Visited the county highways department's sign workshop on Tuesday. They make road signs and are going to tender for a CNC router gantry table. Several other counties use the same specification, so we should plan for 100 a year.

**Work**
- Sheets of 5 x 10 ft (1,524 x 3,048 mm), up to 25 mm thick: plywood, plastic and aluminium composite. The whole sheet must be workable in one loading. Stock on the bed can weigh 300 kg.
- Side force at the cutter reaches 200 N with 8 mm cutters. The tool may give by 0.2 mm at most.
- Travel across and along the sheet at 250 mm/s.
- The same table must cut reflective film cleanly, follow marks on printed sheets, and hold a pen or mist nozzle set by hand.
- Half-width sheets are common and must hold as well as full ones.

**Site**
- Floor space 3.5 x 4.5 m, including everything that moves. The door is 2.2 m wide.
- Their truck lifts 1.2 t, so the machine without its blower must weigh less.
- 230 V three-phase, 32 A. They have a vacuum blower on 4 in pipe and dust extraction on 4 in hose.
- Dusty, two shifts.

**Safety**
- A stop within reach on either side. The cutter must stand still within 3 s, and no head may drop.

**Money**
Once the specification is met, the lowest price wins. We need a works cost near €25,000. The tender also gives points for a short spares list.

**Our side**
We are a machine builder with our own welding and machining. The mill reaches 2 m in one holding; the surface grinder takes 3 m.

## Design

**Fitting a 3 m sheet into 4.5 m of floor**

The floor settles the layout. A table that carries the sheet under a fixed gantry needs twice the sheet's length, over 6 m, and has to accelerate 300 kg of stock. So the sheet lies still and the gantry moves. I call x across the bed, y along it and z up.

The deck is 1,856 x 3,810 mm. The extra length lets the uprights stand behind the sheet while the tool works its far edge. The rails go on the outer sides of the base, below the deck, where fewer chips land.

The moving gantry is wider than the 2.2 m door: 2,324 mm over its drive covers. It therefore has to come off. Each upright is held to its rail blocks by eight screws, and the beam sits on pins and bolts down from above.

**What each side has to push**

I estimate 107 kg for the gantry frame and 89 kg for the carriage with its heads, and choose 2 m/s². The worst case is cutting at the sheet's right edge, where the near side takes about 95% of the cutting force and of the carriage. That is 190 N + 169 N + 107 N for half the frame, or 466 N.

A ball screw is out for the long axis. At 3.8 m, a 25 mm screw whirls below 300 rpm, and a 10 mm lead would need 1,500. Racks have no such limit. Servos would do the job, but steppers suit the cost aim. An 8.5 N m stepper drives a 20-tooth pinion of module 1.5 through a 3:1 belt:
- One motor turn moves 2π x 15 / 3 = 31.4 mm, so 250 mm/s is 477 rpm.
- The drive is rated at 540 N running and 1,500 N peak.

The same drive serves both X sides and the Y axis, which helps the spares score. Y needs 89 x 2 + 200 = 378 N.

Backlash would show in every corner of a letter, so a spring holds each pinion in its rack. At peak the teeth part with 1,500 x tan 20° = 546 N; the spring gives 625 N. Spring and pinion are both 70 mm from the pivot, so the force arrives whole, less some 60 N on the X sides, where the drive's own weight pulls it down. That leaves 565 N, only 3% over the parting force and on a guessed weight, so before release the X springs must be squeezed 1 mm more, which adds 83 N. The pivot lies on the rack's pitch line, so thrust doesn't lever the pinion out. The pinion turns about 34 times per stroke and meets each of its teeth far more often than the rack does. I case-harden it in 16MnCr5 and leave the racks in C45.

**A beam longer than the mill**

The beam is 2,890 mm long. A welded steel box with the same walls would weigh about 150 kg against 50 kg in aluminium. Half of those extra 100 kg adds 100 N to the worst side, which makes 566 N and is over the rating. So it is a 6063 extrusion, 160 x 175 mm. Between uprights 2,010 mm apart, 200 N bends it by about 0.02 mm; the rest of the give comes from twist, rails and carriage.

It won't fit our 2 m mill, so the section carries 0.45 mm of stock and the grinder finishes rail seats, shoulders and upright pads in one holding. The base has the same problem. Its rail seats are milled after welding, in two lengths of 1,890 mm a side.

The uprights hold blocks, beam and drive. Milled from solid, each would start as a 23 kg blank and mostly become chips. At 200 a year I sand-cast them in A356, with 1.5° draft, a 10 mm floor and about 3 mm of stock on the milled faces.

**Holding the sheet**

A one-piece deck plate is too large to mill. Eleven extruded planks at a pitch of 158 mm replace it, and over 4 km a year pays for a die. They have T-slots between them, and ten draw air through a porous MDF spoilboard. Seven valves at the front divide the width: five feed one plank each, one feeds two and one feeds three. A half-width sheet needs only its own strips open.

Steel cross tubes of 50 x 100 x 4 support the planks at most 545 mm apart. A full load of stock puts about 510 N on one, which sags 0.11 mm over 1,640 mm. Screw patterns over such lengths gather error, so the edge strips' M6 screws sit in 8 mm holes under captive washers.

**Three jobs on one carriage**

Changing the spindle's tool for a blade would cost time and leave the blade's angle unset. Film gets its own motor-turned knife on a second Z unit, identical to the spindle's. A camera reads the print marks, and a hand-set bar takes the pen or nozzle.

Each Z unit has a 16 x 5 ball screw and a 3 N m stepper, rated 1,100 N at 67 mm/s. The spindle slide weighs about 21 kg, or 206 N. A ball screw can run back under that, so the motor has a power-off brake: 2 N m x 2π / 0.005 m holds 2.5 kN.

The spindle is bought: 3.5 kW at 18,000 rpm gives 1.9 N m, where 200 N on an 8 mm cutter asks for 0.8. Round it a sprung foot presses the sheet and takes the 4 in dust hose. Its acetal ring has a 45° cone 26 mm high, which climbs the edge of a 25 mm sheet. For a cutter change the foot latches 32 mm up and the ring pulls off its magnets. Nut and spanner flats then stand clear below.

**Cables and stopping**

Two chains of 80 mm radius carry the cables; the thickest, 15 mm, wants 75. The cabinet sits between the front legs. A stop button on each drive cover halts the steps, closes the Z brakes and brakes the spindle through a resistor. Motor power drops out after 3 s.

The buttons ride on the gantry and can be 3 m away from someone at the other end of the bed. So a pull cord runs along each long side, its switch in series with the buttons. It hangs 0.6 m above the floor and nearly 50 mm outside the drive covers, so nobody reaches under the gantry for it, and the gantry's leads clear it by about 35 mm. Its arms of 8 mm steel are screwed to the ends of the base and come off for the door.

**Building and servicing it**

Weld the base, mill its seats, paint and level it. Fit cabinet, rails, racks and deck, then pipework. Bolt on uprights and beam, hang the two X drives, then add carriage, Y drive, Z units and heads. The pull cords come last, since their arms stand in front of the X rails, where the guide blocks slide on. The two X home switches square the gantry. Motor, belt and spring on each side are reached by taking off one cover.

**Check against the brief**

- Whole sheet: met for cutter, blade and camera. The cutter's axis covers y −10 to 3,160 and x −1,003 to 1,047; the sheet lies at y 97 to 3,146 and x −676 to 848. The blade passes the right edge by 9 mm. The camera passes the left edge by only 4 mm and the front edge by 2 mm. The hand-set bar stops 55 mm behind the front edge, so a pen needs a holder that reaches 65 mm forward. It must come with the machine; the model doesn't have it yet.
- 25 mm thickness: met; the cutter reaches 30 mm below the lifted foot.
- 300 kg: met, spread over the sheet; the cross tubes see about 4 MPa, and structural steel yields at 235.
- 250 mm/s: to be tested; I estimate 466 N against 540 N, and friction in rails and chains and the motors' own inertia come on top. If they take more than 74 N, the acceleration must come down.
- 0.2 mm at 200 N: to be tested. I estimate 0.1 mm in the structure and up to 0.03 mm in the drives. The cutter's own bend adds 0.02 mm for a plain 8 mm carbide shank 33 mm long, and more with flutes, which is still to be worked out.
- Film, print marks, pen or nozzle: each has its station; cut quality to be tested.
- Half-width sheets: to be tested; the valves shut off the uncovered planks. A short sheet still leaves open length drawing air.
- Floor: met, 3.18 x 4.01 m swept. The Y chain's loop overhangs the beam by 160 mm at the left end.
- Door: met with the gantry and the pull cords' arms off, 1.98 m.
- 1.2 t: about 1,105 kg estimated, of which the welded base is 520, deck and spoilboard 200, gantry with carriage 196 and the rest 189; to be weighed.
- Supply and pipes: met; about 5.5 kW, where 230 V x 32 A x √3 gives 12.7 kVA, with 4 in connections.
- Two shifts in dust: wear to be tested.
- Stop within reach: met; a pull cord follows each long side for 3.7 m of its 3.8 m, and the gantry carries a button on either side.
- Stop in 3 s: to be tested; I expect 2 s. The Z brakes hold both heads.
- Short spares list: served by three equal drives and two equal Z units; how it scores is open.
- €25,000: not costed. Steppers, shared drives, extrusions and cast uprights serve it.

The X, Y and Z steppers run without encoders, so a stalled axis loses its place. If one X side jams at full thrust, each beam joint sees 1,500 x 1.88 / 2 = 1,410 N m. I estimate that bolt friction takes 620. The rest puts 790 / 0.089 = 8.9 kN on each pin, or 220 MPa under the diamond pin's 4 x 10 mm land. 6063-T6 yields at about 170 MPa, so the hole could bruise and the gantry lose its square. The joint needs more bolts or a wider land before release, and gets tested first.

design.py (build123d, millimetres) builds the pieces and their assembly, and ends with product, the parts list, where each made piece names the folder of its shop programs. Part 1 of 6:

FILE: design.py
"""Moving-gantry CNC router for 5 x 10 ft sheets, with spindle, tangential knife, camera and vacuum deck.

x runs across the bed, y along it from the deck's front edge, z up from the floor.
The machine's X axis runs along y, its Y axis along x.
"""

import math
from functools import cache

from build123d import *


# Threads: pitch, clearance hole, counterbore across and deep. Screws in metal get medium thread locker; earth screws go in dry.
# Those in the walls of the end members and bearers and in the panel have only three to five turns, and carry under 700 N each
PITCH = {3: 0.5, 4: 0.7, 5: 0.8, 6: 1, 8: 1.25, 10: 1.5, 12: 1, 16: 2}
CLEAR = {3: 3.4, 4: 4.5, 5: 5.5, 6: 6.6, 8: 9}
SINK = {4: (8, 5.5), 5: (10, 5.5), 6: (11, 6.5), 8: (15, 8.5)}
CLINCH = {4: (5.4, 7.9), 5: (6.4, 8.7)}  # self-clinching nuts: hole, body
DOWEL_D, DOWEL_L, STANDOFF_D = 6, 16, 7.1
SEAT_GRIP, ROD_GRIP = 0.02, 0.03  # by so much a bearing's seat (N7) and a guide rod's (S7) are the smaller
BEARING = {6202: (15, 35, 11, 21.4), 6000: (10, 26, 8, 15.1)}  # bore, outside, width, outside of the inner ring
KEY_W, KEY_L, KEYWAY_DEPTH = 5, 20, 3  # DIN 6885
CLIP_GROOVE, SMALL_CLIP_GROOVE, ROD_CLIP_GROOVE, CLIP_SLOT = 14.3, 9.6, 15.2, 1.1  # DIN 471, for shafts of 15, 10 and 16
G_QUARTER, G_PITCH = 13.16, 1.337  # G1/4 pipe thread

# Deck
DECK_Z = 880
BED_L = 3810  # the far end lets the uprights park behind the sheet
BED_MID = BED_L / 2
PLANKS, PLANK_PITCH, PLANK_T = 11, 158, 25
PLANK_X = [(k - PLANKS // 2) * PLANK_PITCH for k in range(PLANKS)]
VACUUM_X = PLANK_X[1:]  # every plank under the spoilboard draws air
SLOT_W, SLOT_ROOM_W, SLOT_LIP = 12, 22, 6  # T-slots for M8 T-nuts
PLANK_TOP, PLANK_WALL, PLANK_BOSS_W, PLANK_BOSS_H = 4, 3, 12, 14
PLANK_CAP_T = 3
PLANK_L = BED_L - 2 * PLANK_CAP_T
STRIP_W, STRIP_SCREW_X = 59, 895
STRIP_X = PLANKS * PLANK_PITCH / 2
BOARD_W, BOARD_L, BOARD_T, BOARD_X, BOARD_Y = 1549, 3073, 6.35, 86, 85  # a 5 x 10 ft MDF sheet is an inch oversize
SUCTION_D, SUCTION_X, SUCTION_Y = 6, 35, [135 + 65 * k for k in range(47)]  # they draw through the porous spoilboard

# Base
FRAME_Z = DECK_Z - PLANK_T
APRON_W, APRON_H, APRON_T, APRON_Z = 1860, 124, 5, 792
APRON_SCREW_Z = (770, 835)
SIDE_W, SIDE_H, SIDE_WALL, SIDE_X = 100, 120, 6, 870
SIDE_Z = FRAME_Z - SIDE_H / 2
SIDE_IN, SIDE_OUT = SIDE_X - SIDE_W / 2, SIDE_X + SIDE_W / 2
END_PLATE_T = 10
SIDE_L = BED_L - 2 * (APRON_T + END_PLATE_T)
LEG_W, LEG_WALL, LEG_Z, FOOT_PLATE_T = 100, 5, 60, 16
LEG_X = SIDE_IN - LEG_W / 2
LEG_Y = (335, BED_MID, BED_L - 335)
TIE_L = 2 * LEG_X - LEG_W
LONG_TIE_L = LEG_Y[1] - LEG_Y[0] - LEG_W
TIE_W, TIE_WALL, TIE_Z = 70, 4, 120
CROSS_W, CROSS_H, CROSS_WALL = 50, 100, 4
CROSS_Z = FRAME_Z - CROSS_H / 2
END_CROSS_Y = (APRON_T + CROSS_W / 2, BED_L - APRON_T - CROSS_W / 2)
CROSS_Y = (850, 1360, BED_L - 1360, BED_L - 850)
PLANK_SCREW_Y = (END_CROSS_Y[0], *CROSS_Y, END_CROSS_Y[1])
STRIP_SCREW_Y = (100, *CROSS_Y, BED_L - 100)
STRIP_SCREW_HOLE, STRIP_WASHER_D = 8, 12  # the wide holes take up the pitch error over the bed's length, and washers bridge them
ACCESS_D, VENT_HOLE = 14, 8  # for a screw and its key through the far wall of a tube; for the welding gas
GUSSET_W, GUSSET_H, GUSSET_EDGE, GUSSET_T = 86, 305, 175, 10
SEAT_H, SEAT_T, SEAT_Z, SEAT_RIB = 70, 10, 795, 2  # milled after welding; each side is two lengths, as the mill's travel is shorter than the bed
SEAT_X = SIDE_OUT + SEAT_T
LIMIT_W, LIMIT_T, LIMIT_L = 15, 6, 250  # strips that keep the X switches on from the ends of the travel up to the buffers
FOOT_H, FOOT_D, FOOT_STUD = 35, 80, 100  # levelling foot M16
BUFFER_D, BUFFER_SLEEVE_D, X_BUFFER_L, Y_BUFFER_L, X_BUFFER_Y = 35, 16, 32, 40, 27  # they are struck from the side
CORD_X, CORD_Z, CORD_D, CORD_EYE, CORD_RING = 1210, 600, 4, 64, 37  # the pull cords run outside the drive covers and under the gantry's leads
CORD_ARM_T, CORD_ARM = 8, [(-25, 745), (-25, 848), (60, 848), (365, 652), (365, 550), (315, 550)]  # outward from the apron's screws, and up from the floor
CORD_SWITCH_SCREWS = [(0, -39), (0, 39)]

# Profile rails: rail width, height, waist, hole, counterbore across and deep, height over the block, gap under it
RAIL = {25: (23, 22, 16.6, 7, 11, 9, 40, 5.5), 20: (20, 17.5, 14.6, 6, 9.5, 8.5, 30, 4.6), 15: (15, 15, 11, 4.5, 7.5, 5.3, 28, 4.3)}
# Their blocks: width, length, steel length, holes along and across, thread, its depth
BLOCK = {25: (48, 84, 58, 35, 35, 6, 8), 20: (44, 77.5, 50.5, 36, 32, 5, 6), 15: (34, 61.4, 39.4, 26, 26, 4, 5)}
RAIL_PITCH = 60
X_RAIL_L, X_RAIL_Z, X_BLOCK_Y = 3720, 812, 95
Y_RAIL_L, Y_RAIL_Z, Y_BLOCK_X = 2880, (1068, 1203), (320, 800)
Z_RAIL_L, Z_RAIL_X, Z_RAIL_Z, Z_BLOCK_Z = 360, 66, 1226, 50

# Racks and the three belt drives. A drive's origin is on the pinion's axis, on the face that it is hung on
MODULE, PINION_TEETH, PRESSURE_ANGLE, BACKLASH = 1.5, 20, 20, 0.1
TOOTH_PITCH = math.pi * MODULE
PINION_R = MODULE * PINION_TEETH / 2
RACK_W, RACK_SCREW_Y, RACK_SCREW_PITCH = 20, 10.5, 180
X_RACK_TEETH, Y_RACK_TEETH = 370, 460  # the pinions stay in mesh up to the buffers
Y_RACK_HOLE = 5.8  # ISO 273 coarse, for the pitch error over the longest rack
DRIVE_RISE = 54  # from the rack's seat to the drive's origin
PINION_Z, PINION_W, COLLAR_D = -52, 20, 19
SHAFT_D, SHAFT_END, KEY_Z = 15, 42, 29
CARTRIDGE_D, CARTRIDGE_Z, CARTRIDGE_FLANGE_D, CARTRIDGE_FLANGE_T, CARTRIDGE_PCD = 46, -29, 70, 8, 58
WINDOW_D = 76
DRIVE_PLATE_T, DRIVE_EAR_W, DRIVE_EAR_Y, DRIVE_PLATE_W, DRIVE_PLATE_TOP = 12, 170, (-42, 30), 130, 170
PIVOT_X, PIVOT_Y, PIVOT_D, FLOAT_D = 70, PINION_R, 16, 19.5  # on the rack's pitch line, so that the thrust doesn't lever the pinion out
PIVOT_BUSH_D, PIVOT_BUSH_L, PIVOT_FLANGE_D, PIVOT_FLANGE_T = 18, 10, 25, 3
PIVOT_SPOT_D, PIVOT_SPOT, PIVOT_PLAY = 29, 0.2, 0.1  # the spot faces bring the plate to size under the sleeves' flanges, and leave it its whole swing
PIVOT_L = DRIVE_PLATE_T - PIVOT_SPOT + PIVOT_PLAY
SMALL_TEETH, LARGE_TEETH, BELT_TEETH, BELT_PITCH, BELT_W = 20, 60, 90, 5, 15
MOTOR_Y = 120.8  # the centres that a 450 belt gives
PULLEY_Z, PULLEY_HUB, PULLEY_FACE, PULLEY_FLANGE = 14, 8, 17, 1.5
SPACER_L, MOTOR_PLATE_T, MOTOR_PLATE_H, MOTOR_SLOT = 33, 8, 96, 4
SPACERS = [(x, MOTOR_Y + y) for x in (-54, 54) for y in (-35, 35)]
MOTOR_FACE = DRIVE_PLATE_T + SPACER_L + MOTOR_PLATE_T
LUG_Y, LUG_W, LUG_T, LUG_H, LUG_SCREW_X, LUG_GAP = 184, 50, 16, 18, 17, 10
PIVOTS, LUG_SCREWS = [(x, PIVOT_Y) for x in (-PIVOT_X, PIVOT_X)], [(x, LUG_Y) for x in (-LUG_SCREW_X, LUG_SCREW_X)]
MESH_SPRING_D, MESH_SPRING_WIRE, MESH_SPRING_L, MESH_SPRING_FREE = 18, 3.5, 35, 42.5  # 625 N; the teeth part with 550 N at the motor's peak
# NEMA steppers: side, hole pitch, hole, pilot, its height, shaft, its length, front cap, corner, room for screw heads
NEMA = {34: (86, 69.6, 6.5, 73, 2, 14, 37, 9, 6, 7), 23: (56.4, 47.14, 5.1, 38.1, 1.6, 8, 21, 5, 4, 4.8)}
DRIVE_MOTOR_L, Z_MOTOR_L, KNIFE_MOTOR_L, BRAKE_L, ENCODER_D, ENCODER_L = 118, 112, 56, 23, 40, 16

# Gantry. The outlines are y, z from the pinion's axis
GANTRY_Y = BED_MID - 66.5 * TOOTH_PITCH
PINION_HEIGHT = 750.5
UPRIGHT_X = SEAT_X + RAIL[25][6]
UPRIGHT_T, UPRIGHT_FLOOR, UPRIGHT_PAD, UPRIGHT_RIM, UPRIGHT_HEAD, DRAFT = 70, 10, 14, 8, 30, 1.5
BEAM_Y, BEAM_Z, BEAM_D, BEAM_H = 1400, 1040, 160, 175
BEAM_L, BEAM_X = 2890, -100  # longer on the left, as the spindle sits right of the carriage's middle
BEAM_WALL, BEAM_BACK, BEAM_CORNER, BEAM_END_T = 10, 6, 22, 3
BEAM_SHOULDER, BEAM_RELIEF, BEAM_PAD_W = 3, 3, 76
BEAM_STOCK = 0.45  # on the extrusion, straightened to 0.3; the rails' seats, their shoulders and the pads on the uprights are ground in one holding, as the beam is too long for the mill
BEAM_TOP = BEAM_Z + BEAM_H
UPRIGHT_TOP, UPRIGHT_BOTTOM = BEAM_Z - PINION_HEIGHT, -118
COVER_OUTLINE = [(-145, -10), (-78, UPRIGHT_BOTTOM), (78, UPRIGHT_BOTTOM), (160, -10), (160, 130), (40, UPRIGHT_TOP - 2), (-70, UPRIGHT_TOP - 2), (-145, 88)]
UPRIGHT_OUTLINE = [*COVER_OUTLINE[:5], (40, UPRIGHT_TOP), (-145, UPRIGHT_TOP)]
COVER_DEPTH, SHEET_T = 122, 1.5
POSTS = [(-116, 100), (116, 4), (-48, 228)]
POST_D, POST_SEAT, POST_THREAD = 12, 8.5, 14
POST_L = UPRIGHT_T + COVER_DEPTH - SHEET_T - POST_SEAT
POST_PIN_D, POST_PIN_Z = 4, 150  # for the pin that tightens it
BEAM_BOLTS = [(x, y) for x in (16, 54) for y in (-114, -66)]  # from the upright's inner face and the pinion
BEAM_BOLT_HOLE, BEAM_ACCESS_D, BEAM_WASHER_D, BEAM_WASHER_T = 11, 22, 20, 2
BEAM_DOWELS, BEAM_DOWEL_D, BEAM_DOWEL_L = [(35, -132), (35, -43)], 10, 20  # in blind reamed holes of beam and upright; the two X home switches square the gantry
DIAMOND_D, DIAMOND_L, DIAMOND_LAND, DIAMOND_RELIEF = 9.92, 22, 4, 30  # the rear pin of each pair has a diamond head, which takes up the error of their distance
DIAMOND_GRIP = 0.03  # its shank is s6, so that it can't turn in the upright
GUARD_PLATE_X, GUARD_PLATE_H, GUARD_PLATE_T, GUARD_PLATE_Z, GUARD_PLATE_SCREW_X = (-34, 62), 26, 3, 844, (18, 40)  # from the upright's inner face
UPRIGHT_PADS = [((-88, 88), (-10, 32)), ((-40, 40), (150, 190))]  # the drive and its spring lug lie on these
CAST_STOCK = 3
X_BLOCK_GRIP = 7
X_SENSOR, X_STOP_BUTTON = (-112, 0), (112, 62)
JUNCTION_AT, JUNCTION_PITCH, GANTRY_EARTH = (100, 128), 50, (134, 86)
SENSOR_L, SENSOR_HOLE, SENSOR_GAP = 66, 12.5, 2  # the nuts set the gap
FLAG_M, FLAG_HEAD = 10, 16  # screw heads that keep the Y switch on from the ends of the travel up to the buffers
HEAD_HOLE, HEAD_HOLE_D, SEAL_L, SEAL_T = (38, 0), 44, 15, 3  # the cables' way out of an upright
SEAL_CABLES = [(5, 9), (5, -9), (-10, 7)]  # in the right upright: carriage motors, spindle, carriage signals
BEAM_CABLE_D, BEAM_CABLE_X, BEAM_OUTLET, BEAM_GLAND_X = 63, (-900, 900), (-190, 1505), 1305
BEAM_END_SCREWS = [(y, z) for y in (11, BEAM_D - 11) for z in (11, BEAM_H - 11)]
COVER_NOTCH, TRIM_T, TRIM_LAP = (-71, -9, 42), 1.5, 4  # from, to, depth; its edge trim
CHEEK = (20, 60, 66)  # from, to, reach
Y_BUFFER_X, Y_BUFFER_Z = (-1425, 1233), 1128
X_TRAVEL, X_HOME = 3170, -1175  # cutter and blade both go round a whole sheet, and the camera sees its front corners
Y_TRAVEL, Y_HOME = 2050, -1665

# Cable chains, 75 x 19 and 63 x 19 inside; the cables are made for bends of five diameters
X_CHAIN_W, Y_CHAIN_W, CHAIN_H, CHAIN_SIDE, CHAIN_BAR, CHAIN_LINK, CHAIN_R, CHAIN_SCREW = 85, 73, 25, 5, 3, 40, 80, 12
SIGNAL_CABLE, X_CABLE, CARRIAGE_CABLE, SPINDLE_CABLE, LINK_CABLE = 11, 13, 13.5, 15, 8
TRAY_X, TRAY_W, TRAY_H, TRAY_T, TRAY_Z, TRAY_Y, TRAY_SCREW_X = 947.5, 115, 40, 2, 400, (200, 3780), 901
TRAY_ARM_W, TRAY_ARM_T = 40, 6
X_CHAIN_X, X_CHAIN_FIXED, X_CHAIN_LOOP = 955, 1930, 2700  # long enough to follow the gantry on to both buffers
X_CHAIN_Z = TRAY_Z + TRAY_T + CHAIN_H / 2
X_CHAIN_END = GANTRY_Y + 5
TOW_T, TOW_SCREWS = 5, [(20, -22), (50, -22)]
Y_CHAIN_Y, Y_CHAIN_FIXED, Y_CHAIN_LOOP, Y_CHAIN_END, Y_CHAIN_END_Z = 1522, -285, -780, 400, 1470
Y_CHAIN_Z = BEAM_TOP + CHAIN_H / 2

# Carriage
CARRIAGE_X, CARRIAGE_W, CARRIAGE_T, CARRIAGE_TOP = 560, 580, 20, 1520
CARRIAGE_BACK = BEAM_Y - RAIL[20][6]
CARRIAGE_FRONT = CARRIAGE_BACK - CARRIAGE_T
CARRIAGE_NOTCH, CARRIAGE_NOTCH_Z = 32, (1106, 1150)  # takes the right buffer, behind the side bracket
STATION_THREADS = [(x, 1470 + side * z) for x, z in ((783, 26), (804, 12)) for side in (-1, 1)]  # for a third powered head
Y_DRIVE_X, Y_DRIVE_Y = 580, 1432
SHELF_W, SHELF_T, SHELF_SCREW_X, SHELF_SIDE_Y = 320, 15, (-120, -60, 60, 120), (-30, 160)
SHELF_Z = BEAM_TOP + DRIVE_RISE
Y_RACK_X = Y_DRIVE_X - 140.5 * TOOTH_PITCH
Y_SENSOR, SHELF_JUNCTION, SHELF_EARTH = (-108, 43), (112, 90), (135, 10)
HOOD_D, HOOD_TOP, HOOD_WINDOW, HOOD_DOOR_LAP = 300, 1515, (260, 190), 22
HOOD_H = HOOD_TOP - SHELF_Z + SHELF_T
HOOD_DOOR_SCREWS = [(x, z) for x in (-141, 141) for z in (-80, 80)]
HOOD_SLOT = (80, 30)
ROOT_GLANDS, ROOT_GLAND_M = [(560, 1420), (595, 1440), (630, 1420)], (20, 25, 20)
CHAIN_ARM_W, CHAIN_ARM_T, CHAIN_ARM_Z = 60, 5, 1425

# Z units. Their origin is on the floor, on the carriage's front face
Z_UNIT_X = KNIFE_X, SPINDLE_X = 472, 662
Z_TRAVEL, SLIDE_LOW = 180, 1135
SLIDE_Z = KNIFE_SLIDE_Z, SPINDLE_SLIDE_Z = SLIDE_LOW + Z_TRAVEL, SLIDE_LOW + 30  # short engraving bits need the lowest 30; with a long cutter the controller stops at the spoilboard
Z_BASE_W, Z_BASE_D, Z_BASE_BOTTOM, Z_WEB, Z_WALL, Z_MOUTH, Z_HEAD_T = 170, 70, 1036, 10, 16, 110, 14
Z_HAUNCH = 30  # braces each wall on the web against the cutter's side force
Z_SHOULDER, Z_PAD_W, Z_PAD, Z_STOCK = 2, 104, 1, 1  # the rails' seats and the pad under the screw's blocks are milled in one holding
Z_BASE_SCREWS = [(x, z) for x in (-45, 45) for z in (1110, 1235, 1500)]
Z_DOWEL_Z, Z_CABLE_HOLE, Z_CABLE_D = 1160, (55, 1440), 16
Z_COVER_BOTTOM, Z_COVER_SCREWS = 1412, [(x, z) for x in (-79, 79) for z in (1430, 1500)]
SLIDE_H, SLIDE_T = 160, 15
SLIDE_BACK = -Z_BASE_D - RAIL[15][6]
SLIDE_FRONT = SLIDE_BACK - SLIDE_T
TOOL_SCREWS = [(x, z) for x in (-Z_RAIL_X, Z_RAIL_X) for z in (-Z_BLOCK_Z, Z_BLOCK_Z)]
# The screw's line, shared by both Z units and the knife. Heights are from the motor block's underside.
AXIS_OFF, MOTOR_BLOCK_W, MOTOR_BLOCK_H, MOTOR_BLOCK_Z = 29, 60, 66, 1316
MOTOR_BLOCK_SCREWS = [(x, z) for x in (-23, 23) for z in (14, 38)]
SUPPORT_D, SUPPORT_L, SUPPORT_FLANGE, SUPPORT_FLANGE_T, SUPPORT_PCD = 36, 17, 44, 10, 44  # FK12 support unit
JOURNAL_D, JOURNAL_Z, LOCK_NUT_Z, THREAD_END, STUB_D, STUB_END = 12, -12, 19, 28, 10, 43
COUPLING_D, COUPLING_L, COUPLING_Z = 25, 30, 30
SCREW_D, SCREW_LEAD, SCREW_FOOT = 16, 5, -264
FOOT_BLOCK_T, FOOT_BLOCK_SCREW_X, FOOT_BLOCK_SCREW_Z = 16, 22, -6  # it carries the lower buffer, and its heel below the screws props it
NUT_D, NUT_L, NUT_FLANGE_D, NUT_FLANGE_T, NUT_FLAT, NUT_PCD, NUT_DROP = 28, 40, 48, 10, 40, 38, 58
NUT_BLOCK_W, NUT_BLOCK_H, NUT_BLOCK_SCREWS = 50, NUT_L, [(x, z) for x in (-16, 16) for z in (10, 30)]
STOP_RING_D, STOP_RING_BORE, STOP_RING_T, Z_OVERTRAVEL = 42, 27, 6, (-4, 3)  # the buffers stand so far beyond the ends of the travel
Z_SENSOR, Z_SENSOR_H = (33, 1290), 26  # its side looks at the nut block across 2, near the top of the travel
Z_SENSOR_SCREWS = [(Z_SENSOR[0], Z_SENSOR[1] + z) for z in (-9, 9)]

# Spindle and pressure foot. Their origin is on the floor, on the tool's axis
TOOL_PLATE_T, TOOL_PLATE_W = 15, 152
SPINDLE_OFF = 57
SPINDLE_Y = CARRIAGE_FRONT + SLIDE_FRONT - TOOL_PLATE_T - SPINDLE_OFF
SPINDLE_TOP, SPINDLE_HEAD_W, SPINDLE_FRONT, SPINDLE_COLLAR, SPINDLE_D, SPINDLE_BOTTOM = 1435, 94, -65, (1157, 1195), 108, 968
SPINDLE_SCREWS = [(x, z) for x in (-16, 16) for z in (1110, SPINDLE_SLIDE_Z + Z_BLOCK_Z, 1390)]  # the middle pair is level with the plate's upper screws
SPINDLE_PLUG, SPINDLE_BUTTON, SPINDLE_FAN, SPINDLE_FAN_D = (5, -38), (-12, 1350), (0, 22), 44
SPINDLE_EARTH = (25, SPINDLE_OFF + TOOL_PLATE_T / 2, SPINDLE_TOP - 5)
# To change the cutter the foot is latched up and its ring pulled off: nut and flats then stand clear under the sole, for two spanners
COLLET_NUT_Z, COLLET_NUT_H, TIP_Z, CUTTER_D, FLUTE_L = 924, 20, 891, 8, 30  # ER25; the cutter reaches 30 below the lifted foot
SHAFT_FLATS, SHAFT_FLATS_H = 27, 10
SHOE_Z, SHOE_T, SHOE_R, SHOE_REACH, SHOE_ANGLE, SHOE_BORE = 940, 30, 70, 114, 252, 114
HOSE_AT = (SHOE_REACH * math.cos(math.radians(SHOE_ANGLE)), SHOE_REACH * math.sin(math.radians(SHOE_ANGLE)))
HOSE_D, HOSE_WALL, HOSE_L, HOSE_SEAT = 100, 2, 55, 10  # takes a 4 in hose
DUCT_W, DUCT_H = 90, 17  # under the shoe, from the spindle to the hose; the sole's rear wall is open as wide
SOLE_T, SOLE_FLOOR, SOLE_WALL, SOLE_BORE = 18, 5, 15, 104
RING_H, RING_FACE_D, RING_FACE_BORE, RING_CONE, RING_BORE, RING_SPIGOT = 33, 84, 52, 26, 96, 4  # its 45 degree cone climbs the edge of a 25 mm sheet
RING_D = RING_FACE_D + 2 * RING_CONE
RING_VENTS, RING_VENT_D, RING_VENT_H = 12, 16, 11  # let air in to carry the chips off
RING_PCD, RING_MAGNET_D, RING_SCREW_HEAD, RING_THREAD = 122, 10, 9, 8.5  # three magnets in the sole hold the ring by the heads of three screws
ROD_X, ROD_Y, ROD_D, ROD_L, FOOT_LIFT = 20, 99, 16, 155, 32
BUSH_D, BUSH_L, BUSH_FLANGE, BUSH_FLANGE_T, BUSH_PCD, BUSH_SINK = 28, 70, 37, 6, 38, (7.5, 4.1)  # LMK16LUU
GUIDE_W, GUIDE_H, GUIDE_BACK, GUIDE_Z, TAIL_W = 82, 30, 118, 1054, 80
GUIDE_SCREWS = [(x, GUIDE_Z + z) for x in (-24, 24) for z in (8, 22)]
RODS = [(x, ROD_Y) for x in (-ROD_X, ROD_X)]
FOOT_SPRING_D, FOOT_SPRING_WIRE, FOOT_SPRING_FREE = 21, 1.4, 64
FOOT_SPRING_Z = SHOE_Z - BUSH_FLANGE_T + BUSH_L
LATCH_W, LATCH_T, LATCH_Y, LATCH_HOLE_Z, LATCH_SCREW_Z = 26, 17, 81, 960, (GUIDE_Z + 7, GUIDE_Z + 23)
LATCH_Z, LATCH_M, LATCH_PITCH, LATCH_PIN, LATCH_TRAVEL = LATCH_HOLE_Z + FOOT_LIFT, 10, 1, 5, 5  # index plunger

# Knife head
KNIFE_BOTTOM, KNIFE_STEP, KNIFE_TOP, KNIFE_LOWER_D, KNIFE_UPPER_D = 1134, 1326, 1446, 115, 77
KNIFE_Y = CARRIAGE_FRONT + SLIDE_FRONT - TOOL_PLATE_T - AXIS_OFF
KNIFE_BLOCK_Z, KNIFE_FOOT, KNIFE_SHAFT_END = 1300, -148, -186
KNIFE_COVER_SCREW_Z = (1160, 1300, 1345, 1425)
KNIFE_GLAND = (-28, -51)
HOLDER_SCREW_Z = (12, 34)
HOLDER_D, HOLDER_Z, HOLDER_L, BLADE_D, BLADE_TIP = 24, 1088, 42, 6, 1064
BLADE_FLAT, STUB_FLAT, FLAT_L = 0.8, 1, 14  # the set screws bear on flats, which clock the edge to the encoder's index

# Accessory bar and camera
BRACKET_X, BRACKET_Z, BRACKET_T = (762, 1050), (1050, 1392), 12
BRACKET_SCREWS = [(x, z) for x in (775, 838) for z in (1165, 1362)]
BRACKET_FRONT = CARRIAGE_FRONT - BRACKET_T
BAR_X, BAR_W, BAR_T, BAR_Z, BAR_FOOT_W, BAR_FOOT_H, BAR_NECK, BAR_STOP_Z = 808, 48, 10, (945, 1385), 78, 35, 75, 1362
BAR_GUIDE_W, BAR_GUIDE_T, BAR_GUIDE_Z, BAR_PLAY, KNOB_Z = 74, 30, (1192, 1315), 0.4, 1221
BAR_GUIDE_SCREWS = [(x, z) for x in (-30.5, 30.5) for z in (1204, 1303)]
CAMERA_X, CAMERA_W, CAMERA_D, CAMERA_Z, CAMERA_BACK_T = 985, 146, 128, (1048, 1527), 8
CAMERA_BACK_SCREWS = [(x, z) for x in (-45, 45) for z in (1090, 1360)]
CAMERA_COVER_SCREW_Z, CAMERA_GLAND, CAMERA_SWITCHES = (1100, 1285, 1470), (-38, -65), [(20, -75), (52, -75)]
CAMERA_SHELF_Z, CAMERA_SHELF_T, LENS_Y, LENS_D = 1150, 3, -68, 30
CAMERA_SHELF_SCREWS, CAMERA_SCREWS = [(x, CAMERA_SHELF_Z + 88) for x in (-25, 25)], [(-18, -18), (18, 18)]

# Keypad. Its origin is the middle of its back; +z is its face, +y its top
KEYPAD_AT, KEYPAD_TILT = (1400, 1466, 1086), 22
KEYPAD_W, KEYPAD_L, KEYPAD_T, KEYPAD_WALL, KEYPAD_BOARD_Z = 110, 196, 34, 3, 22
KEYPAD_BACK_T, MAGNET_D, MAGNET_T, MAGNET_Y = 1.5, 20, 3, (-60, 30)
KEYPAD_SCREWS = [(x, y) for x in (-47, 47) for y in (-90, 90)]
KEYS_Y, KEYS_PITCH = -24, 17
KEYPAD_BOARD_W, KEYPAD_BOARD_H, KEYPAD_BOARD_Y = 80, 70, -10
KEYPAD_BOARD_HOLES = [(x, y) for x in (-35, 35) for y in (-30, 30)]
BUS_PLUG, KEYS_PLUG, DISPLAY_PLUG = (-20, -26), (0, -29), (0, 30)
DISPLAY_Y, DISPLAY_HOLES = 58, [(x, y) for x in (-37.5, 37.5) for y in (-15.5, 15.5)]  # 1602 module
DISPLAY_T, KEYPAD_LEAD_Z = 7, 15
KEYS_SLOT = (23, 4)  # passes the keys' 8-way plug of 2.54 pitch
CRADLE_Z, CRADLE_BACK, CRADLE_GRIP, CRADLE_SCREWS = (1102, 1170), 9, 8, [(y, 1145) for y in (1444, 1488)]
KEYPAD_TURN = Location(Plane((0, 0, 0), x_dir=(0, 1, 0), z_dir=(math.cos(math.radians(KEYPAD_TILT)), 0, math.sin(math.radians(KEYPAD_TILT)))))

# Vacuum manifold: 4 in, 1 1/2 in and 1 in pipe, schedule 40
MAIN_D, MAIN_WALL, MAIN_X, MAIN_Y, MAIN_Z = 114.3, 6, (-780, 620), 110, 445
PIPE_D, PIPE_WALL, SOCKET = 48.3, 3.7, 32
VALVE_X = [k * PLANK_PITCH for k in (-4, -3, -1, 0, 1, 2, 3)]
VALVES_OPEN = (4, 6)
VALVE_Z, VALVE_L, HANDLE_L = 628, 130, 132
TAIL_L, COUPLER_Z, CLIP_Z, GAUGE_X = 56, 536, 14, -2 * PLANK_PITCH
PORT_D, PORT_DEPTH, FLANGE_D, FLANGE_T, FLANGE_SCREW_Y = 25, 8, 96, 10, 39
GASKET_D, GASKET_BORE, GASKET_T, GASKET_SEAT = 66, 56, 2, 1.6  # squeezed by a fifth
WASHER_T = 1.6
RISER_Z = VALVE_Z + VALVE_L / 2 - SOCKET
RISER_L = FRAME_Z - FLANGE_T - RISER_Z
# Behind the apron, two risers have a tee, whose branch feeds the planks that have no valve under them.
TEE_X, BRANCH_X = [VALVE_X[1], VALVE_X[-1]], [x for x in VACUUM_X if x not in VALVE_X]
PLAIN_X = [x for x in VALVE_X if x not in TEE_X]
TEE_Z, TEE_L, TEE_D = RISER_Z + RISER_L / 2, 104, 60
NIPPLE_L = (RISER_L - TEE_L) / 2 + SOCKET
BRANCH_D, BRANCH_WALL, FITTING_D, FITTING_ARM, FITTING_STOP = 33.4, 3.4, 42, 46, 24
BRANCH_FLANGE_W, BRANCH_FLANGE_T, BRANCH_SOCKET, BRANCH_GASKET_D, BRANCH_GASKET_BORE = 46, 20, 14, 38, 28
# Two hangers carry the main, and its cap and coupling butt against them.
CAP_SOCKET, STRAP_T, STRAP_R, STRAP_PLAY, STRAP_FLANGE, STRAP_NECK, STRAP_Z = 45, 5, 75, 0.7, 45, 33, (535, 850)
STRAP_X = (MAIN_X[0] + CAP_SOCKET, MAIN_X[1] - CAP_SOCKET - STRAP_T)
STRAP_Y, STRAP_SCREWS = APRON_T + CROSS_W, [(-22, z) for z in (785, 835)]
GUARD_X, GUARD_W, GUARD_Z, GUARD_D = 762, 100, 528, 44
SWITCH_X, SWITCH_W, SWITCH_Z, BUTTON_Z, BUTTON_PITCH = 658, 72, 607, 655, 30
HANGER_SCREW_X = 12

# Cabinet. Places on its panel are across and up from the panel's middle.
CABINET_W, CABINET_Y, CABINET_TOP, CABINET_T, CABINET_LIP = 1430, (304, 640), 745, 2, 26
CABINET_Z = TIE_Z + TIE_W / 2
CABINET_MID = (CABINET_Z + CABINET_TOP) / 2
BEARER_Y, BEARER_SCREW_X = (440, 580), 690
DOOR_SCREWS = [(x, z) for x in (-660, -220, 220, 660) for z in (CABINET_Z + 16, CABINET_TOP - 16)] + [(x, CABINET_MID) for x in (-703, 703)]
DOOR_GAP, DOOR_SEAL_W, DOOR_SEAL_T, DOOR_SEAL_IN = 2, 20, 3, (2, 6)  # the nuts stop the door with its foam squeezed by a third
DOOR_HOOK, DOOR_RIB, DOOR_PINS = 26, 12, [(x, CABINET_Y[0] + 12) for x in (-500, 500)]  # without its screws, the door hangs on two pins in the roof
HANDLE_AT, HANDLE_PITCH, HANDLE_D, HANDLE_H = [(x, 400) for x in (-450, 450)], 120, 10, 38
VENT_AT, OUTLET_AT, VENT_D, VENT_BORE, FAN_PITCH = (-245, 296), (515, 600), 236, 116, 105
CABINET_GLANDS = [(452, 470), (498, 470), (544, 470), (590, 470), (530, 260), (470, 260), (418, 260)]
CABINET_GLAND_M = (20, 25, 25, 25, 25, 20, 20)
USB_AT, FLOOR_EARTH, DOOR_EARTH = (590, 260), (600, BEARER_Y[1]), (600, 690)
PANEL_W, PANEL_H, PANEL_T, PANEL_OFF = 1340, 520, 3, 15
PANEL_SCREWS = [(u, v) for u in (-655, -330, 0, 330, 655) for v in (-245, 245)]
DRIVER_AT = [(-600 + 75 * k, 120) for k in range(6)]
INVERTER_AT, DIN_RAIL_AT, MOTION_AT = (560, 70), (275, 170), (-40, 120)
SUPPLY_48_AT, SUPPLY_24_AT = [(300, 0), (300, -150)], (20, -150)
DRIVER_HOLES, DIN_RAIL_L, DIN_RAIL_HOLES = [(0, -70), (0, 70)], 420, [(-200, 0), (200, 0)]
INVERTER_HOLES = [(u, v) for u in (-55, 55) for v in (-118, 118)]
SUPPLY_48_HOLES = [(u, v) for u in (-75, 75) for v in (-25, 25)]
SUPPLY_24_HOLES = [(u, v) for u in (-58.5, 58.5) for v in (-38.5, 38.5)]
RESISTOR_AT, RESISTOR_L, RESISTOR_HOLES = (545, -150), 215, [(-100, 0), (100, 0)]
EARTH_AT, DIN_UNITS = (450, -235), (160, 95, 35, -12, -60, -135)  # breaker, fuses, two contactors, safety relay and terminals along the top-hat rail
MOTION_W, MOTION_H, MOTION_OFF, PCB_T = 180, 120, 10, 1.6
MOTION_HOLES = [(u, v) for u in (-84, -28, 28, 84) for v in (-55, 55)] + [(-84, 0), (84, 0)]
MOTION_PLUGS, MOTION_ROW, MOTION_BUS, MOTION_USB = (-70, -42, -14, 14, 42, 70), 46, (74, 16), (77.5, -20)  # the drivers' plugs along the top, the others along the bottom

RIGHT, LEFT, BACK, FRONT, UP, DOWN = (1, 0, 0), (-1, 0, 0), (0, 1, 0), (0, -1, 0), (0, 0, 1), (0, 0, -1)
ON_BASE = (Align.CENTER, Align.CENTER, Align.MIN)
UNDER = (Align.CENTER, Align.CENTER, Align.MAX)


# ---------------------------------------------------------------- Features that many pieces share

def facing(normal, points):
    """A place at each point, with its z out of the face."""
    return [Location(Plane(point, z_dir=normal)) for point in points]


def spread(count, pitch):
    return [(k - (count - 1) / 2) * pitch for k in range(count)]


def square(pitch):
    return [(x, y) for x in spread(2, pitch) for y in spread(2, pitch)]


def ring_of(count, circle, start=0):
    return [(circle / 2 * math.cos(math.radians(start + k * 360 / count)), circle / 2 * math.sin(math.radians(start + k * 360 / count))) for k in range(count)]


def moved_by(centres, points):
    return [(u + x, v + y) for u, v in centres for x, y in points]


def holes(normal, points, d, depth):
    with Locations(*facing(normal, points)):
        Cylinder(d / 2, depth, align=UNDER, mode=Mode.SUBTRACT)


def tapped(normal, points, m, depth):
    """Blind threads; the tap drill goes three pitches deeper."""
    holes(normal, points, m, depth)
    holes(normal, points, m - PITCH[m], depth + 3 * PITCH[m])


def counterbored(normal, points, m, depth, d=None):
    holes(normal, points, d or CLEAR[m], depth)
    holes(normal, points, *SINK[m])


def block(x, y, z, mode=Mode.ADD):
    """A box between two x, two y and two z."""
    with Locations((sum(x) / 2, sum(y) / 2, sum(z) / 2)):
        Box(abs(x[1] - x[0]), abs(y[1] - y[0]), abs(z[1] - z[0]), mode=mode)


def rod(d, low, high, mode=Mode.ADD):
    with Locations((0, 0, low)):
        Cylinder(d / 2, high - low, align=ON_BASE, mode=mode)


def both(width):
    return -width / 2, width / 2


def outline(points, radius=0, plane=Plane.XY):
    with BuildSketch(plane) as sketch:
        with BuildLine():
            Polyline(*points, close=True)
        make_face()
        if radius:
            fillet(sketch.vertices(), radius)
    return sketch.sketch


def turned(profile):
    """Revolves a profile of radius, z."""
    revolve(outline(profile, plane=Plane.XZ), Axis.Z)


def symmetric(half):
    return [*half, *[(-u, v) for u, v in reversed(half) if u]]


def inset(points, by):
    """A counterclockwise convex outline, made smaller all round."""
    corners = []
    for before, point, after in zip([points[-1], *points], points, [*points[1:], points[0]]):
        a, b = (Vector(point) - Vector(before)).normalized(), (Vector(after) - Vector(point)).normalized()
        corner = Vector(point) + Vector(-a.Y - b.Y, a.X + b.X) * (by / (1 + a.dot(b)))
        corners.append((corner.X, corner.Y))
    return corners


def box_tube(plane, width, height, wall, length):
    with BuildSketch(plane) as section:
        RectangleRounded(width, height, 2 * wall)
        RectangleRounded(width - 2 * wall, height - 2 * wall, wall, mode=Mode.SUBTRACT)
    extrude(section.sketch, length / 2, both=True)


def folded(points, t, plane, length):
    """Sheet along the middle line through the points, bent to an inside radius of its thickness."""
    with BuildSketch(plane) as section:
        with BuildLine() as middle:
            FilletPolyline(*points, radius=1.5 * t)
        trace(middle.line, t)
    extrude(section.sketch, length / 2, both=True)


def pan(points, depth, t, sides, plane=Plane.XY):
    """Sheet with its outer face on the plane, and flanges folded up along these sides of its outline. Corners are left 0.3 open."""
    flat, count = inset(points, 2 * t), len(points)
    if len(sides) < count:  # a rectangle: an open side runs out to the outline
        for k in set(range(count)) - set(sides):
            out = Vector(points[(k + 1) % count]) - Vector(points[k])
            out = Vector(out.Y, -out.X).normalized() * 2 * t
            for j in (k, (k + 1) % count):
                flat[j] = (flat[j][0] + out.X, flat[j][1] + out.Y)
    extrude(outline(flat, plane=plane), t, dir=plane.z_dir)
    for k in sides:
        a, b = Vector(flat[k]), Vector(flat[(k + 1) % count])
        along, length = (b - a).normalized(), (b - a).length
        side = plane * Location(Plane(a, x_dir=(along.Y, -along.X, 0), z_dir=-along))
        beside = [(k - 1) % count, (k + 1) % count]
        relief = [0.4 * (j in sides) for j in beside]
        with BuildSketch(side * Pos(0, 0, -relief[0])) as bend:
            with Locations((0, 2 * t)):
                Circle(2 * t)
                Circle(t, mode=Mode.SUBTRACT)
            Rectangle(2 * t, 2 * t, align=Align.MIN, mode=Mode.INTERSECT)
        extrude(bend.sketch, sum(relief) - length)
        more = []
        for j in beside:
            turn = along.get_angle(Vector(points[(j + 1) % count]) - Vector(points[j]))
            more.append(max(t * math.tan(math.radians(turn / 2)) - 0.2, 0) if j in sides else 0)
        with Locations(side):
            block((t, 2 * t), (2 * t, depth), (more[0], -length - more[1]))


def rectangle(x, y):
    return [(x[0], y[0]), (x[1], y[0]), (x[1], y[1]), (x[0], y[1])]


def rail_holes(length):
    return spread(round(length / RAIL_PITCH), RAIL_PITCH)


def rack_holes(teeth):
    return spread(round(teeth * TOOTH_PITCH / RACK_SCREW_PITCH), RACK_SCREW_PITCH)


def block_holes(size):
    return [(u, v) for u in spread(2, BLOCK[size][3]) for v in spread(2, BLOCK[size][4])]


X_BLOCK_SCREWS = moved_by([(y, X_RAIL_Z - PINION_HEIGHT) for y in both(2 * X_BLOCK_Y)], block_holes(25))
X_RACK_Y = spread(2, X_RACK_TEETH * TOOTH_PITCH)
X_RACK_SCREW_Z = PINION_HEIGHT + PINION_R + RACK_SCREW_Y
SEAT_RIB_Z = (PINION_HEIGHT + PINION_R - MODULE + RACK_W, X_RAIL_Z - RAIL[25][0] / 2)
BEAM_SHOULDER_Z = (Y_RAIL_Z[0] + RAIL[20][0] / 2 - BEAM_Z, Y_RAIL_Z[1] - RAIL[20][0] / 2 - BEAM_Z)
BEAM_PADS = [[middle + x for x in both(BEAM_PAD_W)] for middle in both(2 * UPRIGHT_X + UPRIGHT_T)]
LIMIT_Y = GANTRY_Y + X_SENSOR[0] + X_HOME - LIMIT_L, GANTRY_Y + X_SENSOR[0] + X_HOME + X_TRAVEL + 5
Y_FLAGS = [(Y_DRIVE_X + Y_SENSOR[0] + end, Y_DRIVE_Y + Y_SENSOR[1]) for end in (Y_HOME - FLAG_HEAD / 2, Y_HOME + Y_TRAVEL + FLAG_HEAD / 2 + 1)]
HANGER_SCREWS = [x + side * HANGER_SCREW_X for x in (-GUARD_X, SWITCH_X, GUARD_X) for side in (-1, 1)]
HANDLE_SCREWS = moved_by(HANDLE_AT, [(x, 0) for x in both(HANDLE_PITCH)])
Y_BLOCK_SCREWS = moved_by([(x, z) for x in Y_BLOCK_X for z in Y_RAIL_Z], block_holes(20))
SHELF_SCREWS = [(Y_DRIVE_X + x, SHELF_Z - SHELF_T / 2) for x in SHELF_SCREW_X]
CHAIN_ARM_SCREWS = [(Y_CHAIN_END - CHAIN_LINK / 2 + x, CHAIN_ARM_Z) for x in both(36)]
ALONG_SHOE = Rot(0, 0, SHOE_ANGLE)
SOLE_SCREWS = [tuple(Vector(*spot).rotate(Axis.Z, SHOE_ANGLE))[:2] for spot in (*[(SHOE_REACH / 2, v) for v in both(2 * SHOE_R - SOLE_WALL)], (SHOE_REACH + SHOE_R - SOLE_WALL / 2, 0))]
RING_MAGNETS, BUSH_SCREWS = ring_of(3, RING_PCD, SHOE_ANGLE), moved_by(RODS, ring_of(4, BUSH_PCD, 45))


# ---------------------------------------------------------------- Base

def make_side_beam():
    """+x is its outer side."""
    with BuildPart() as beam:
        box_tube(Plane.XZ, SIDE_W, SIDE_H, SIDE_WALL, SIDE_L)
        holes(UP, [(STRIP_SCREW_X - SIDE_X, y - BED_MID, SIDE_H / 2) for y in STRIP_SCREW_Y], STRIP_SCREW_HOLE, SIDE_WALL)
        holes(DOWN, [(STRIP_SCREW_X - SIDE_X, y - BED_MID, -SIDE_H / 2) for y in STRIP_SCREW_Y], ACCESS_D, SIDE_WALL)
    return beam.part


def make_beam_plug():
    """Closes a side beam and takes the apron's screws."""
    with BuildPart() as plug:
        with BuildSketch():
            RectangleRounded(SIDE_W, SIDE_H, 2 * SIDE_WALL)
        extrude(amount=END_PLATE_T)
        holes(UP, [(0, z - SIDE_Z, END_PLATE_T) for z in APRON_SCREW_Z], 8, END_PLATE_T)
    return plug.part


def make_rail_seat():
    """Reaches from the middle of the bed to one end. The rail and the rack lie on x = 0, each against a side of the rib."""
    with BuildPart() as seat:
        block((-SEAT_T, 0), (0, SIDE_L / 2), both(SEAT_H))
        block((0, SEAT_RIB), (0, X_RAIL_L / 2), [z - SEAT_Z for z in SEAT_RIB_Z])
        holes(RIGHT, [(0, y, X_RAIL_Z - SEAT_Z) for y in rail_holes(X_RAIL_L) if y > 0], 6, SEAT_T)
        holes(RIGHT, [(0, X_RACK_Y[1] + y, X_RACK_SCREW_Z - SEAT_Z) for y in rack_holes(X_RACK_TEETH)], 5, SEAT_T)
        holes(RIGHT, [(0, BED_MID - X_BUFFER_Y, X_RAIL_Z - SEAT_Z)], 8, SEAT_T)
    return seat.part


def make_second_rail_seat():
    with BuildPart() as seat:
        add(make_rail_seat())
        mirror(about=Plane.XZ, mode=Mode.REPLACE)
    return seat.part


def make_limit_strip():
    with BuildPart() as strip:
        block(both(LIMIT_T), (0, LIMIT_L), (-LIMIT_W, 0))
    return strip.part


def make_leg():
    length = FRAME_Z - LEG_Z - FOOT_PLATE_T
    with BuildPart() as leg:
        box_tube(Plane.XY.offset(length / 2), LEG_W, LEG_W, LEG_WALL, length)
    return leg.part


def make_foot_plate():
    with BuildPart() as plate:
        with BuildSketch():
            RectangleRounded(LEG_W, LEG_W, 2 * LEG_WALL)
        extrude(amount=FOOT_PLATE_T)
        holes(UP, [(0, 0, FOOT_PLATE_T)], 16, FOOT_PLATE_T)
    return plate.part


def make_gusset():
    with BuildPart() as gusset:
        extrude(outline([(0, 0), (0, -GUSSET_H), (GUSSET_T, -GUSSET_H), (GUSSET_W, -GUSSET_EDGE), (GUSSET_W, 0)]), GUSSET_T, dir=UP)
    return gusset.part


def make_cross_member():
    with BuildPart() as member:
        box_tube(Plane.YZ, CROSS_W, CROSS_H, CROSS_WALL, 2 * SIDE_IN)
        holes(UP, [(x, 0, CROSS_H / 2) for x in PLANK_X], CLEAR[6], CROSS_WALL)
        holes(DOWN, [(x, 0, -CROSS_H / 2) for x in PLANK_X], ACCESS_D, CROSS_WALL)
    return member.part


def make_end_member():
    with BuildPart() as member:
        add(make_cross_member())
        holes(FRONT, [(0, -CROSS_W / 2, z - CROSS_Z) for z in APRON_SCREW_Z], 8, CROSS_WALL)
        holes(DOWN, [(x, 0, -CROSS_H / 2) for x in HANGER_SCREWS], 5, CROSS_WALL)
        holes(BACK, [(x, CROSS_W / 2, z - CROSS_Z) for x, z in moved_by([(x, 0) for x in STRAP_X], STRAP_SCREWS)], 8, CROSS_WALL)
    return member.part


def make_leg_member():
    with BuildPart() as member:
        box_tube(Plane.YZ, CROSS_W, CROSS_H, CROSS_WALL, TIE_L)
        holes(DOWN, [(0, 0, -CROSS_H / 2)], VENT_HOLE, CROSS_WALL)
    return member.part


def tie_tube(length):
    with BuildPart() as tie:
        box_tube(Plane.YZ, TIE_W, TIE_W, TIE_WALL, length)
        holes(DOWN, [(0, 0, -TIE_W / 2)], VENT_HOLE, TIE_WALL)
    return tie.part


def make_tie():
    return tie_tube(TIE_L)


def make_long_tie():
    return tie_tube(LONG_TIE_L)

def make_cabinet_bearer():
    with BuildPart() as bearer:
        box_tube(Plane.YZ, TIE_W, TIE_W, TIE_WALL, 2 * LEG_X - TIE_W)
        holes(UP, [(x, 0, TIE_W / 2) for x in both(2 * BEARER_SCREW_X)], 6, TIE_WALL)
        holes(UP, [(FLOOR_EARTH[0], 0, TIE_W / 2)], 5, TIE_WALL)
    return bearer.part


def make_tray_arm():
    """An angle, with its corner on the x axis and the tray on y = 0; it starts on the leg at x = 0."""
    length = TRAY_X + TRAY_W / 2 - SIDE_IN
    with BuildPart() as arm:
        block((0, length), (0, TRAY_ARM_T), (0, TRAY_ARM_W))
        block((0, length), (0, TRAY_ARM_W), (0, TRAY_ARM_T))
        holes(FRONT, [(TRAY_SCREW_X - SIDE_IN, 0, TRAY_ARM_W / 2)], 6, TRAY_ARM_T)
    return arm.part


def make_chain_tray():
    """A cold-formed channel; its x runs along the bed."""
    with BuildPart() as tray:
        block(TRAY_Y, both(TRAY_W), (0, TRAY_H))
        block(TRAY_Y, both(TRAY_W - 2 * TRAY_T), (TRAY_T, TRAY_H), Mode.SUBTRACT)
        holes(DOWN, [(y, TRAY_X - TRAY_SCREW_X) for y in LEG_Y], CLEAR[6], TRAY_T)
        holes(DOWN, [(X_CHAIN_FIXED + CHAIN_LINK / 2, TRAY_X - X_CHAIN_X + x) for x in both(2 * CHAIN_SCREW)], CLINCH[5][0], TRAY_T)
    return tray.part


def make_apron():
    with BuildPart() as apron:
        with BuildSketch():
            RectangleRounded(APRON_W, APRON_H, 3)
        extrude(amount=APRON_T)
        holes(UP, [(x, z - APRON_Z, APRON_T) for x in (-SIDE_X, 0, SIDE_X) for z in APRON_SCREW_Z], CLEAR[8], APRON_T)
    return apron.part


def make_cord_arm():
    """Holds one end of a pull cord: its switch in front, its ring bolt at the far end."""
    with BuildPart() as arm:
        extrude(outline(CORD_ARM, 10), CORD_ARM_T, dir=UP)
        holes(DOWN, [(0, z) for z in APRON_SCREW_Z], CLEAR[8], CORD_ARM_T)
        holes(DOWN, [(CORD_X - SIDE_X, CORD_Z)], 8, CORD_ARM_T)
        holes(DOWN, moved_by([(CORD_X - SIDE_X, CORD_Z)], CORD_SWITCH_SCREWS), 5, CORD_ARM_T)
    return arm.part


def hanger(width, bottom):
    """A channel that hangs under the front member, with its face on z = 0 and its top on y = 0."""
    with BuildPart() as channel:
        pan(rectangle(both(width), (bottom - FRAME_Z + CROSS_H, 0)), GUARD_D, CABINET_T, (1, 2, 3))
        holes(BACK, [(x, 0, CROSS_W / 2 - 1) for x in both(2 * HANGER_SCREW_X)], CLEAR[5], CABINET_T)
    return channel.part


def make_manifold_guard():
    return hanger(GUARD_W, GUARD_Z)


def make_button_bracket():
    with BuildPart() as bracket:
        add(hanger(SWITCH_W, SWITCH_Z))
        holes(DOWN, [(x, BUTTON_Z - FRAME_Z + CROSS_H, 0) for x in both(BUTTON_PITCH)], 16.2, CABINET_T)
    return bracket.part


# ---------------------------------------------------------------- Deck

def slot_side(edge, way):
    """Half a T-slot at the edge of an extrusion, from the underside up; way is +1 on the right-hand edge."""
    steps = [(0.25, 0), (0.25, PLANK_WALL + 4), (SLOT_ROOM_W / 2, PLANK_WALL + 4), (SLOT_ROOM_W / 2, PLANK_T - SLOT_LIP), (SLOT_W / 2, PLANK_T - SLOT_LIP), (SLOT_W / 2, PLANK_T - 1), (SLOT_W / 2 + 1, PLANK_T)]
    return [(edge - way * u, v) for u, v in steps]


def plank_section():
    """The outline and the two suction channels."""
    wall, top = PLANK_PITCH / 2 - SLOT_ROOM_W / 2 - PLANK_WALL, PLANK_T - PLANK_TOP
    channel = [(PLANK_BOSS_W / 2, PLANK_WALL), (wall, PLANK_WALL), (wall, top), (PLANK_TOP / 2, top), (PLANK_TOP / 2, PLANK_BOSS_H + 2), (PLANK_BOSS_W / 2, PLANK_BOSS_H)]
    return symmetric(slot_side(PLANK_PITCH / 2, 1)), [channel, [(-u, v) for u, v in channel]]


def strip_section():
    boss, top = STRIP_SCREW_X - STRIP_X, PLANK_T - PLANK_TOP
    channel = rectangle((boss + PLANK_BOSS_W / 2, STRIP_W - PLANK_WALL), (PLANK_WALL, top))
    return [*slot_side(0, -1), (STRIP_W - 1, PLANK_T), (STRIP_W, PLANK_T - 1), (STRIP_W, 0)], [channel]


def extruded(section, plane, length):
    rim, voids = section
    extrude(outline(rim, plane=plane), length / 2, both=True)
    for void in voids:
        extrude(outline(void, plane=plane), length / 2, both=True, mode=Mode.SUBTRACT)


def make_deck_plank():
    with BuildPart() as plank:
        extruded(plank_section(), Plane.XZ, PLANK_L)
        tapped(DOWN, [(0, y - BED_MID, 0) for y in PLANK_SCREW_Y], 6, 12)
    return plank.part


def make_vacuum_plank():
    with BuildPart() as plank:
        add(make_deck_plank())
        with Locations((0, MAIN_Y - BED_MID, 0)):  # the port opens into both channels
            rod(PORT_D, 0, PORT_DEPTH, Mode.SUBTRACT)
            with Locations((0, 0, PORT_DEPTH)):
                Cone(PORT_D / 2, 0, 0.3 * PORT_D, align=ON_BASE, mode=Mode.SUBTRACT)
        tapped(DOWN, [(0, MAIN_Y - BED_MID + y, 0) for y in both(2 * FLANGE_SCREW_Y)], 6, 11)
        holes(UP, [(x, y - BED_MID, PLANK_T) for x in both(2 * SUCTION_X) for y in SUCTION_Y], SUCTION_D, PLANK_TOP)
    return plank.part


def make_edge_strip():
    with BuildPart() as strip:
        extruded(strip_section(), Plane.XZ, PLANK_L)
        tapped(DOWN, [(STRIP_SCREW_X - STRIP_X, y - BED_MID, 0) for y in STRIP_SCREW_Y], 6, 12)
    return strip.part


def make_plank_cap():
    """Seals both channels at the end of a plank."""
    with BuildPart() as cap:
        extrude(outline(rectangle(both(PLANK_PITCH - SLOT_ROOM_W), (0.5, PLANK_T - 2)), 1), PLANK_CAP_T)
    return cap.part


def make_spoilboard():
    with BuildPart() as board:
        block(both(BOARD_W), (0, BOARD_L), (0, BOARD_T))
    return board.part


# ---------------------------------------------------------------- Vacuum manifold

def make_manifold():
    with BuildPart() as main:
        with BuildSketch(Plane.YZ.offset(MAIN_X[0])):
            Circle(MAIN_D / 2)
            Circle(MAIN_D / 2 - MAIN_WALL, mode=Mode.SUBTRACT)
        extrude(amount=MAIN_X[1] - MAIN_X[0])
        holes(UP, [(x, 0, MAIN_D / 2) for x in VALVE_X], PIPE_D + 0.2, MAIN_D / 4)
        holes(UP, [(GAUGE_X, 0, MAIN_D / 2)], G_QUARTER, MAIN_D / 4)
    return main.part


def make_manifold_hanger():
    """Its origin is on the main's axis; the flange lies on the back of the front member."""
    t, wall, (low, high) = STRAP_T, STRAP_Y - MAIN_Y, [z - MAIN_Z for z in STRAP_Z]
    with BuildPart() as strap:
        folded([(t - STRAP_FLANGE, wall + t / 2), (t / 2, wall + t / 2), (t / 2, wall + STRAP_NECK)], t, Plane.XY.offset((low + high) / 2), high - low)
        with BuildSketch(Plane.YZ):
            Circle(STRAP_R)
            Polygon((wall + 2 * t, 0), (STRAP_R * 0.9, STRAP_R * 0.4), (wall + STRAP_NECK, 2 * low), (wall + 2 * t, 2 * low), align=None)
            with Locations((0, STRAP_PLAY / 2)):
                Circle((MAIN_D + STRAP_PLAY) / 2, mode=Mode.SUBTRACT)
        extrude(amount=t)
        holes(FRONT, [(x, wall, z - MAIN_Z) for x, z in STRAP_SCREWS], CLEAR[8], t)
    return strap.part


def pipe(length, d=PIPE_D, wall=PIPE_WALL):
    with BuildPart() as piece:
        rod(d, 0, length)
        rod(d - 2 * wall, 0, length, Mode.SUBTRACT)
    return piece.part


def make_pipe_tail():
    return pipe(TAIL_L)


def make_riser():
    return pipe(RISER_L)


def make_tee_nipple():
    return pipe(NIPPLE_L)


def make_branch_pipe():
    return pipe(PLANK_PITCH - 2 * FITTING_STOP, BRANCH_D, BRANCH_WALL)


def make_branch_riser():
    return pipe(FRAME_Z - BRANCH_FLANGE_T + BRANCH_SOCKET - TEE_Z - FITTING_STOP, BRANCH_D, BRANCH_WALL)


def branch_sockets(*ways):
    with Locations(*[place for way in ways for place in facing(way, [(0, 0, 0)])]):
        rod(FITTING_D, 0, FITTING_ARM)
    for way in ways:
        holes(way, [Vector(way) * FITTING_ARM], BRANCH_D + 0.1, FITTING_ARM - FITTING_STOP)
        holes(way, [Vector(way) * FITTING_ARM], BRANCH_D - 2 * BRANCH_WALL, FITTING_ARM)
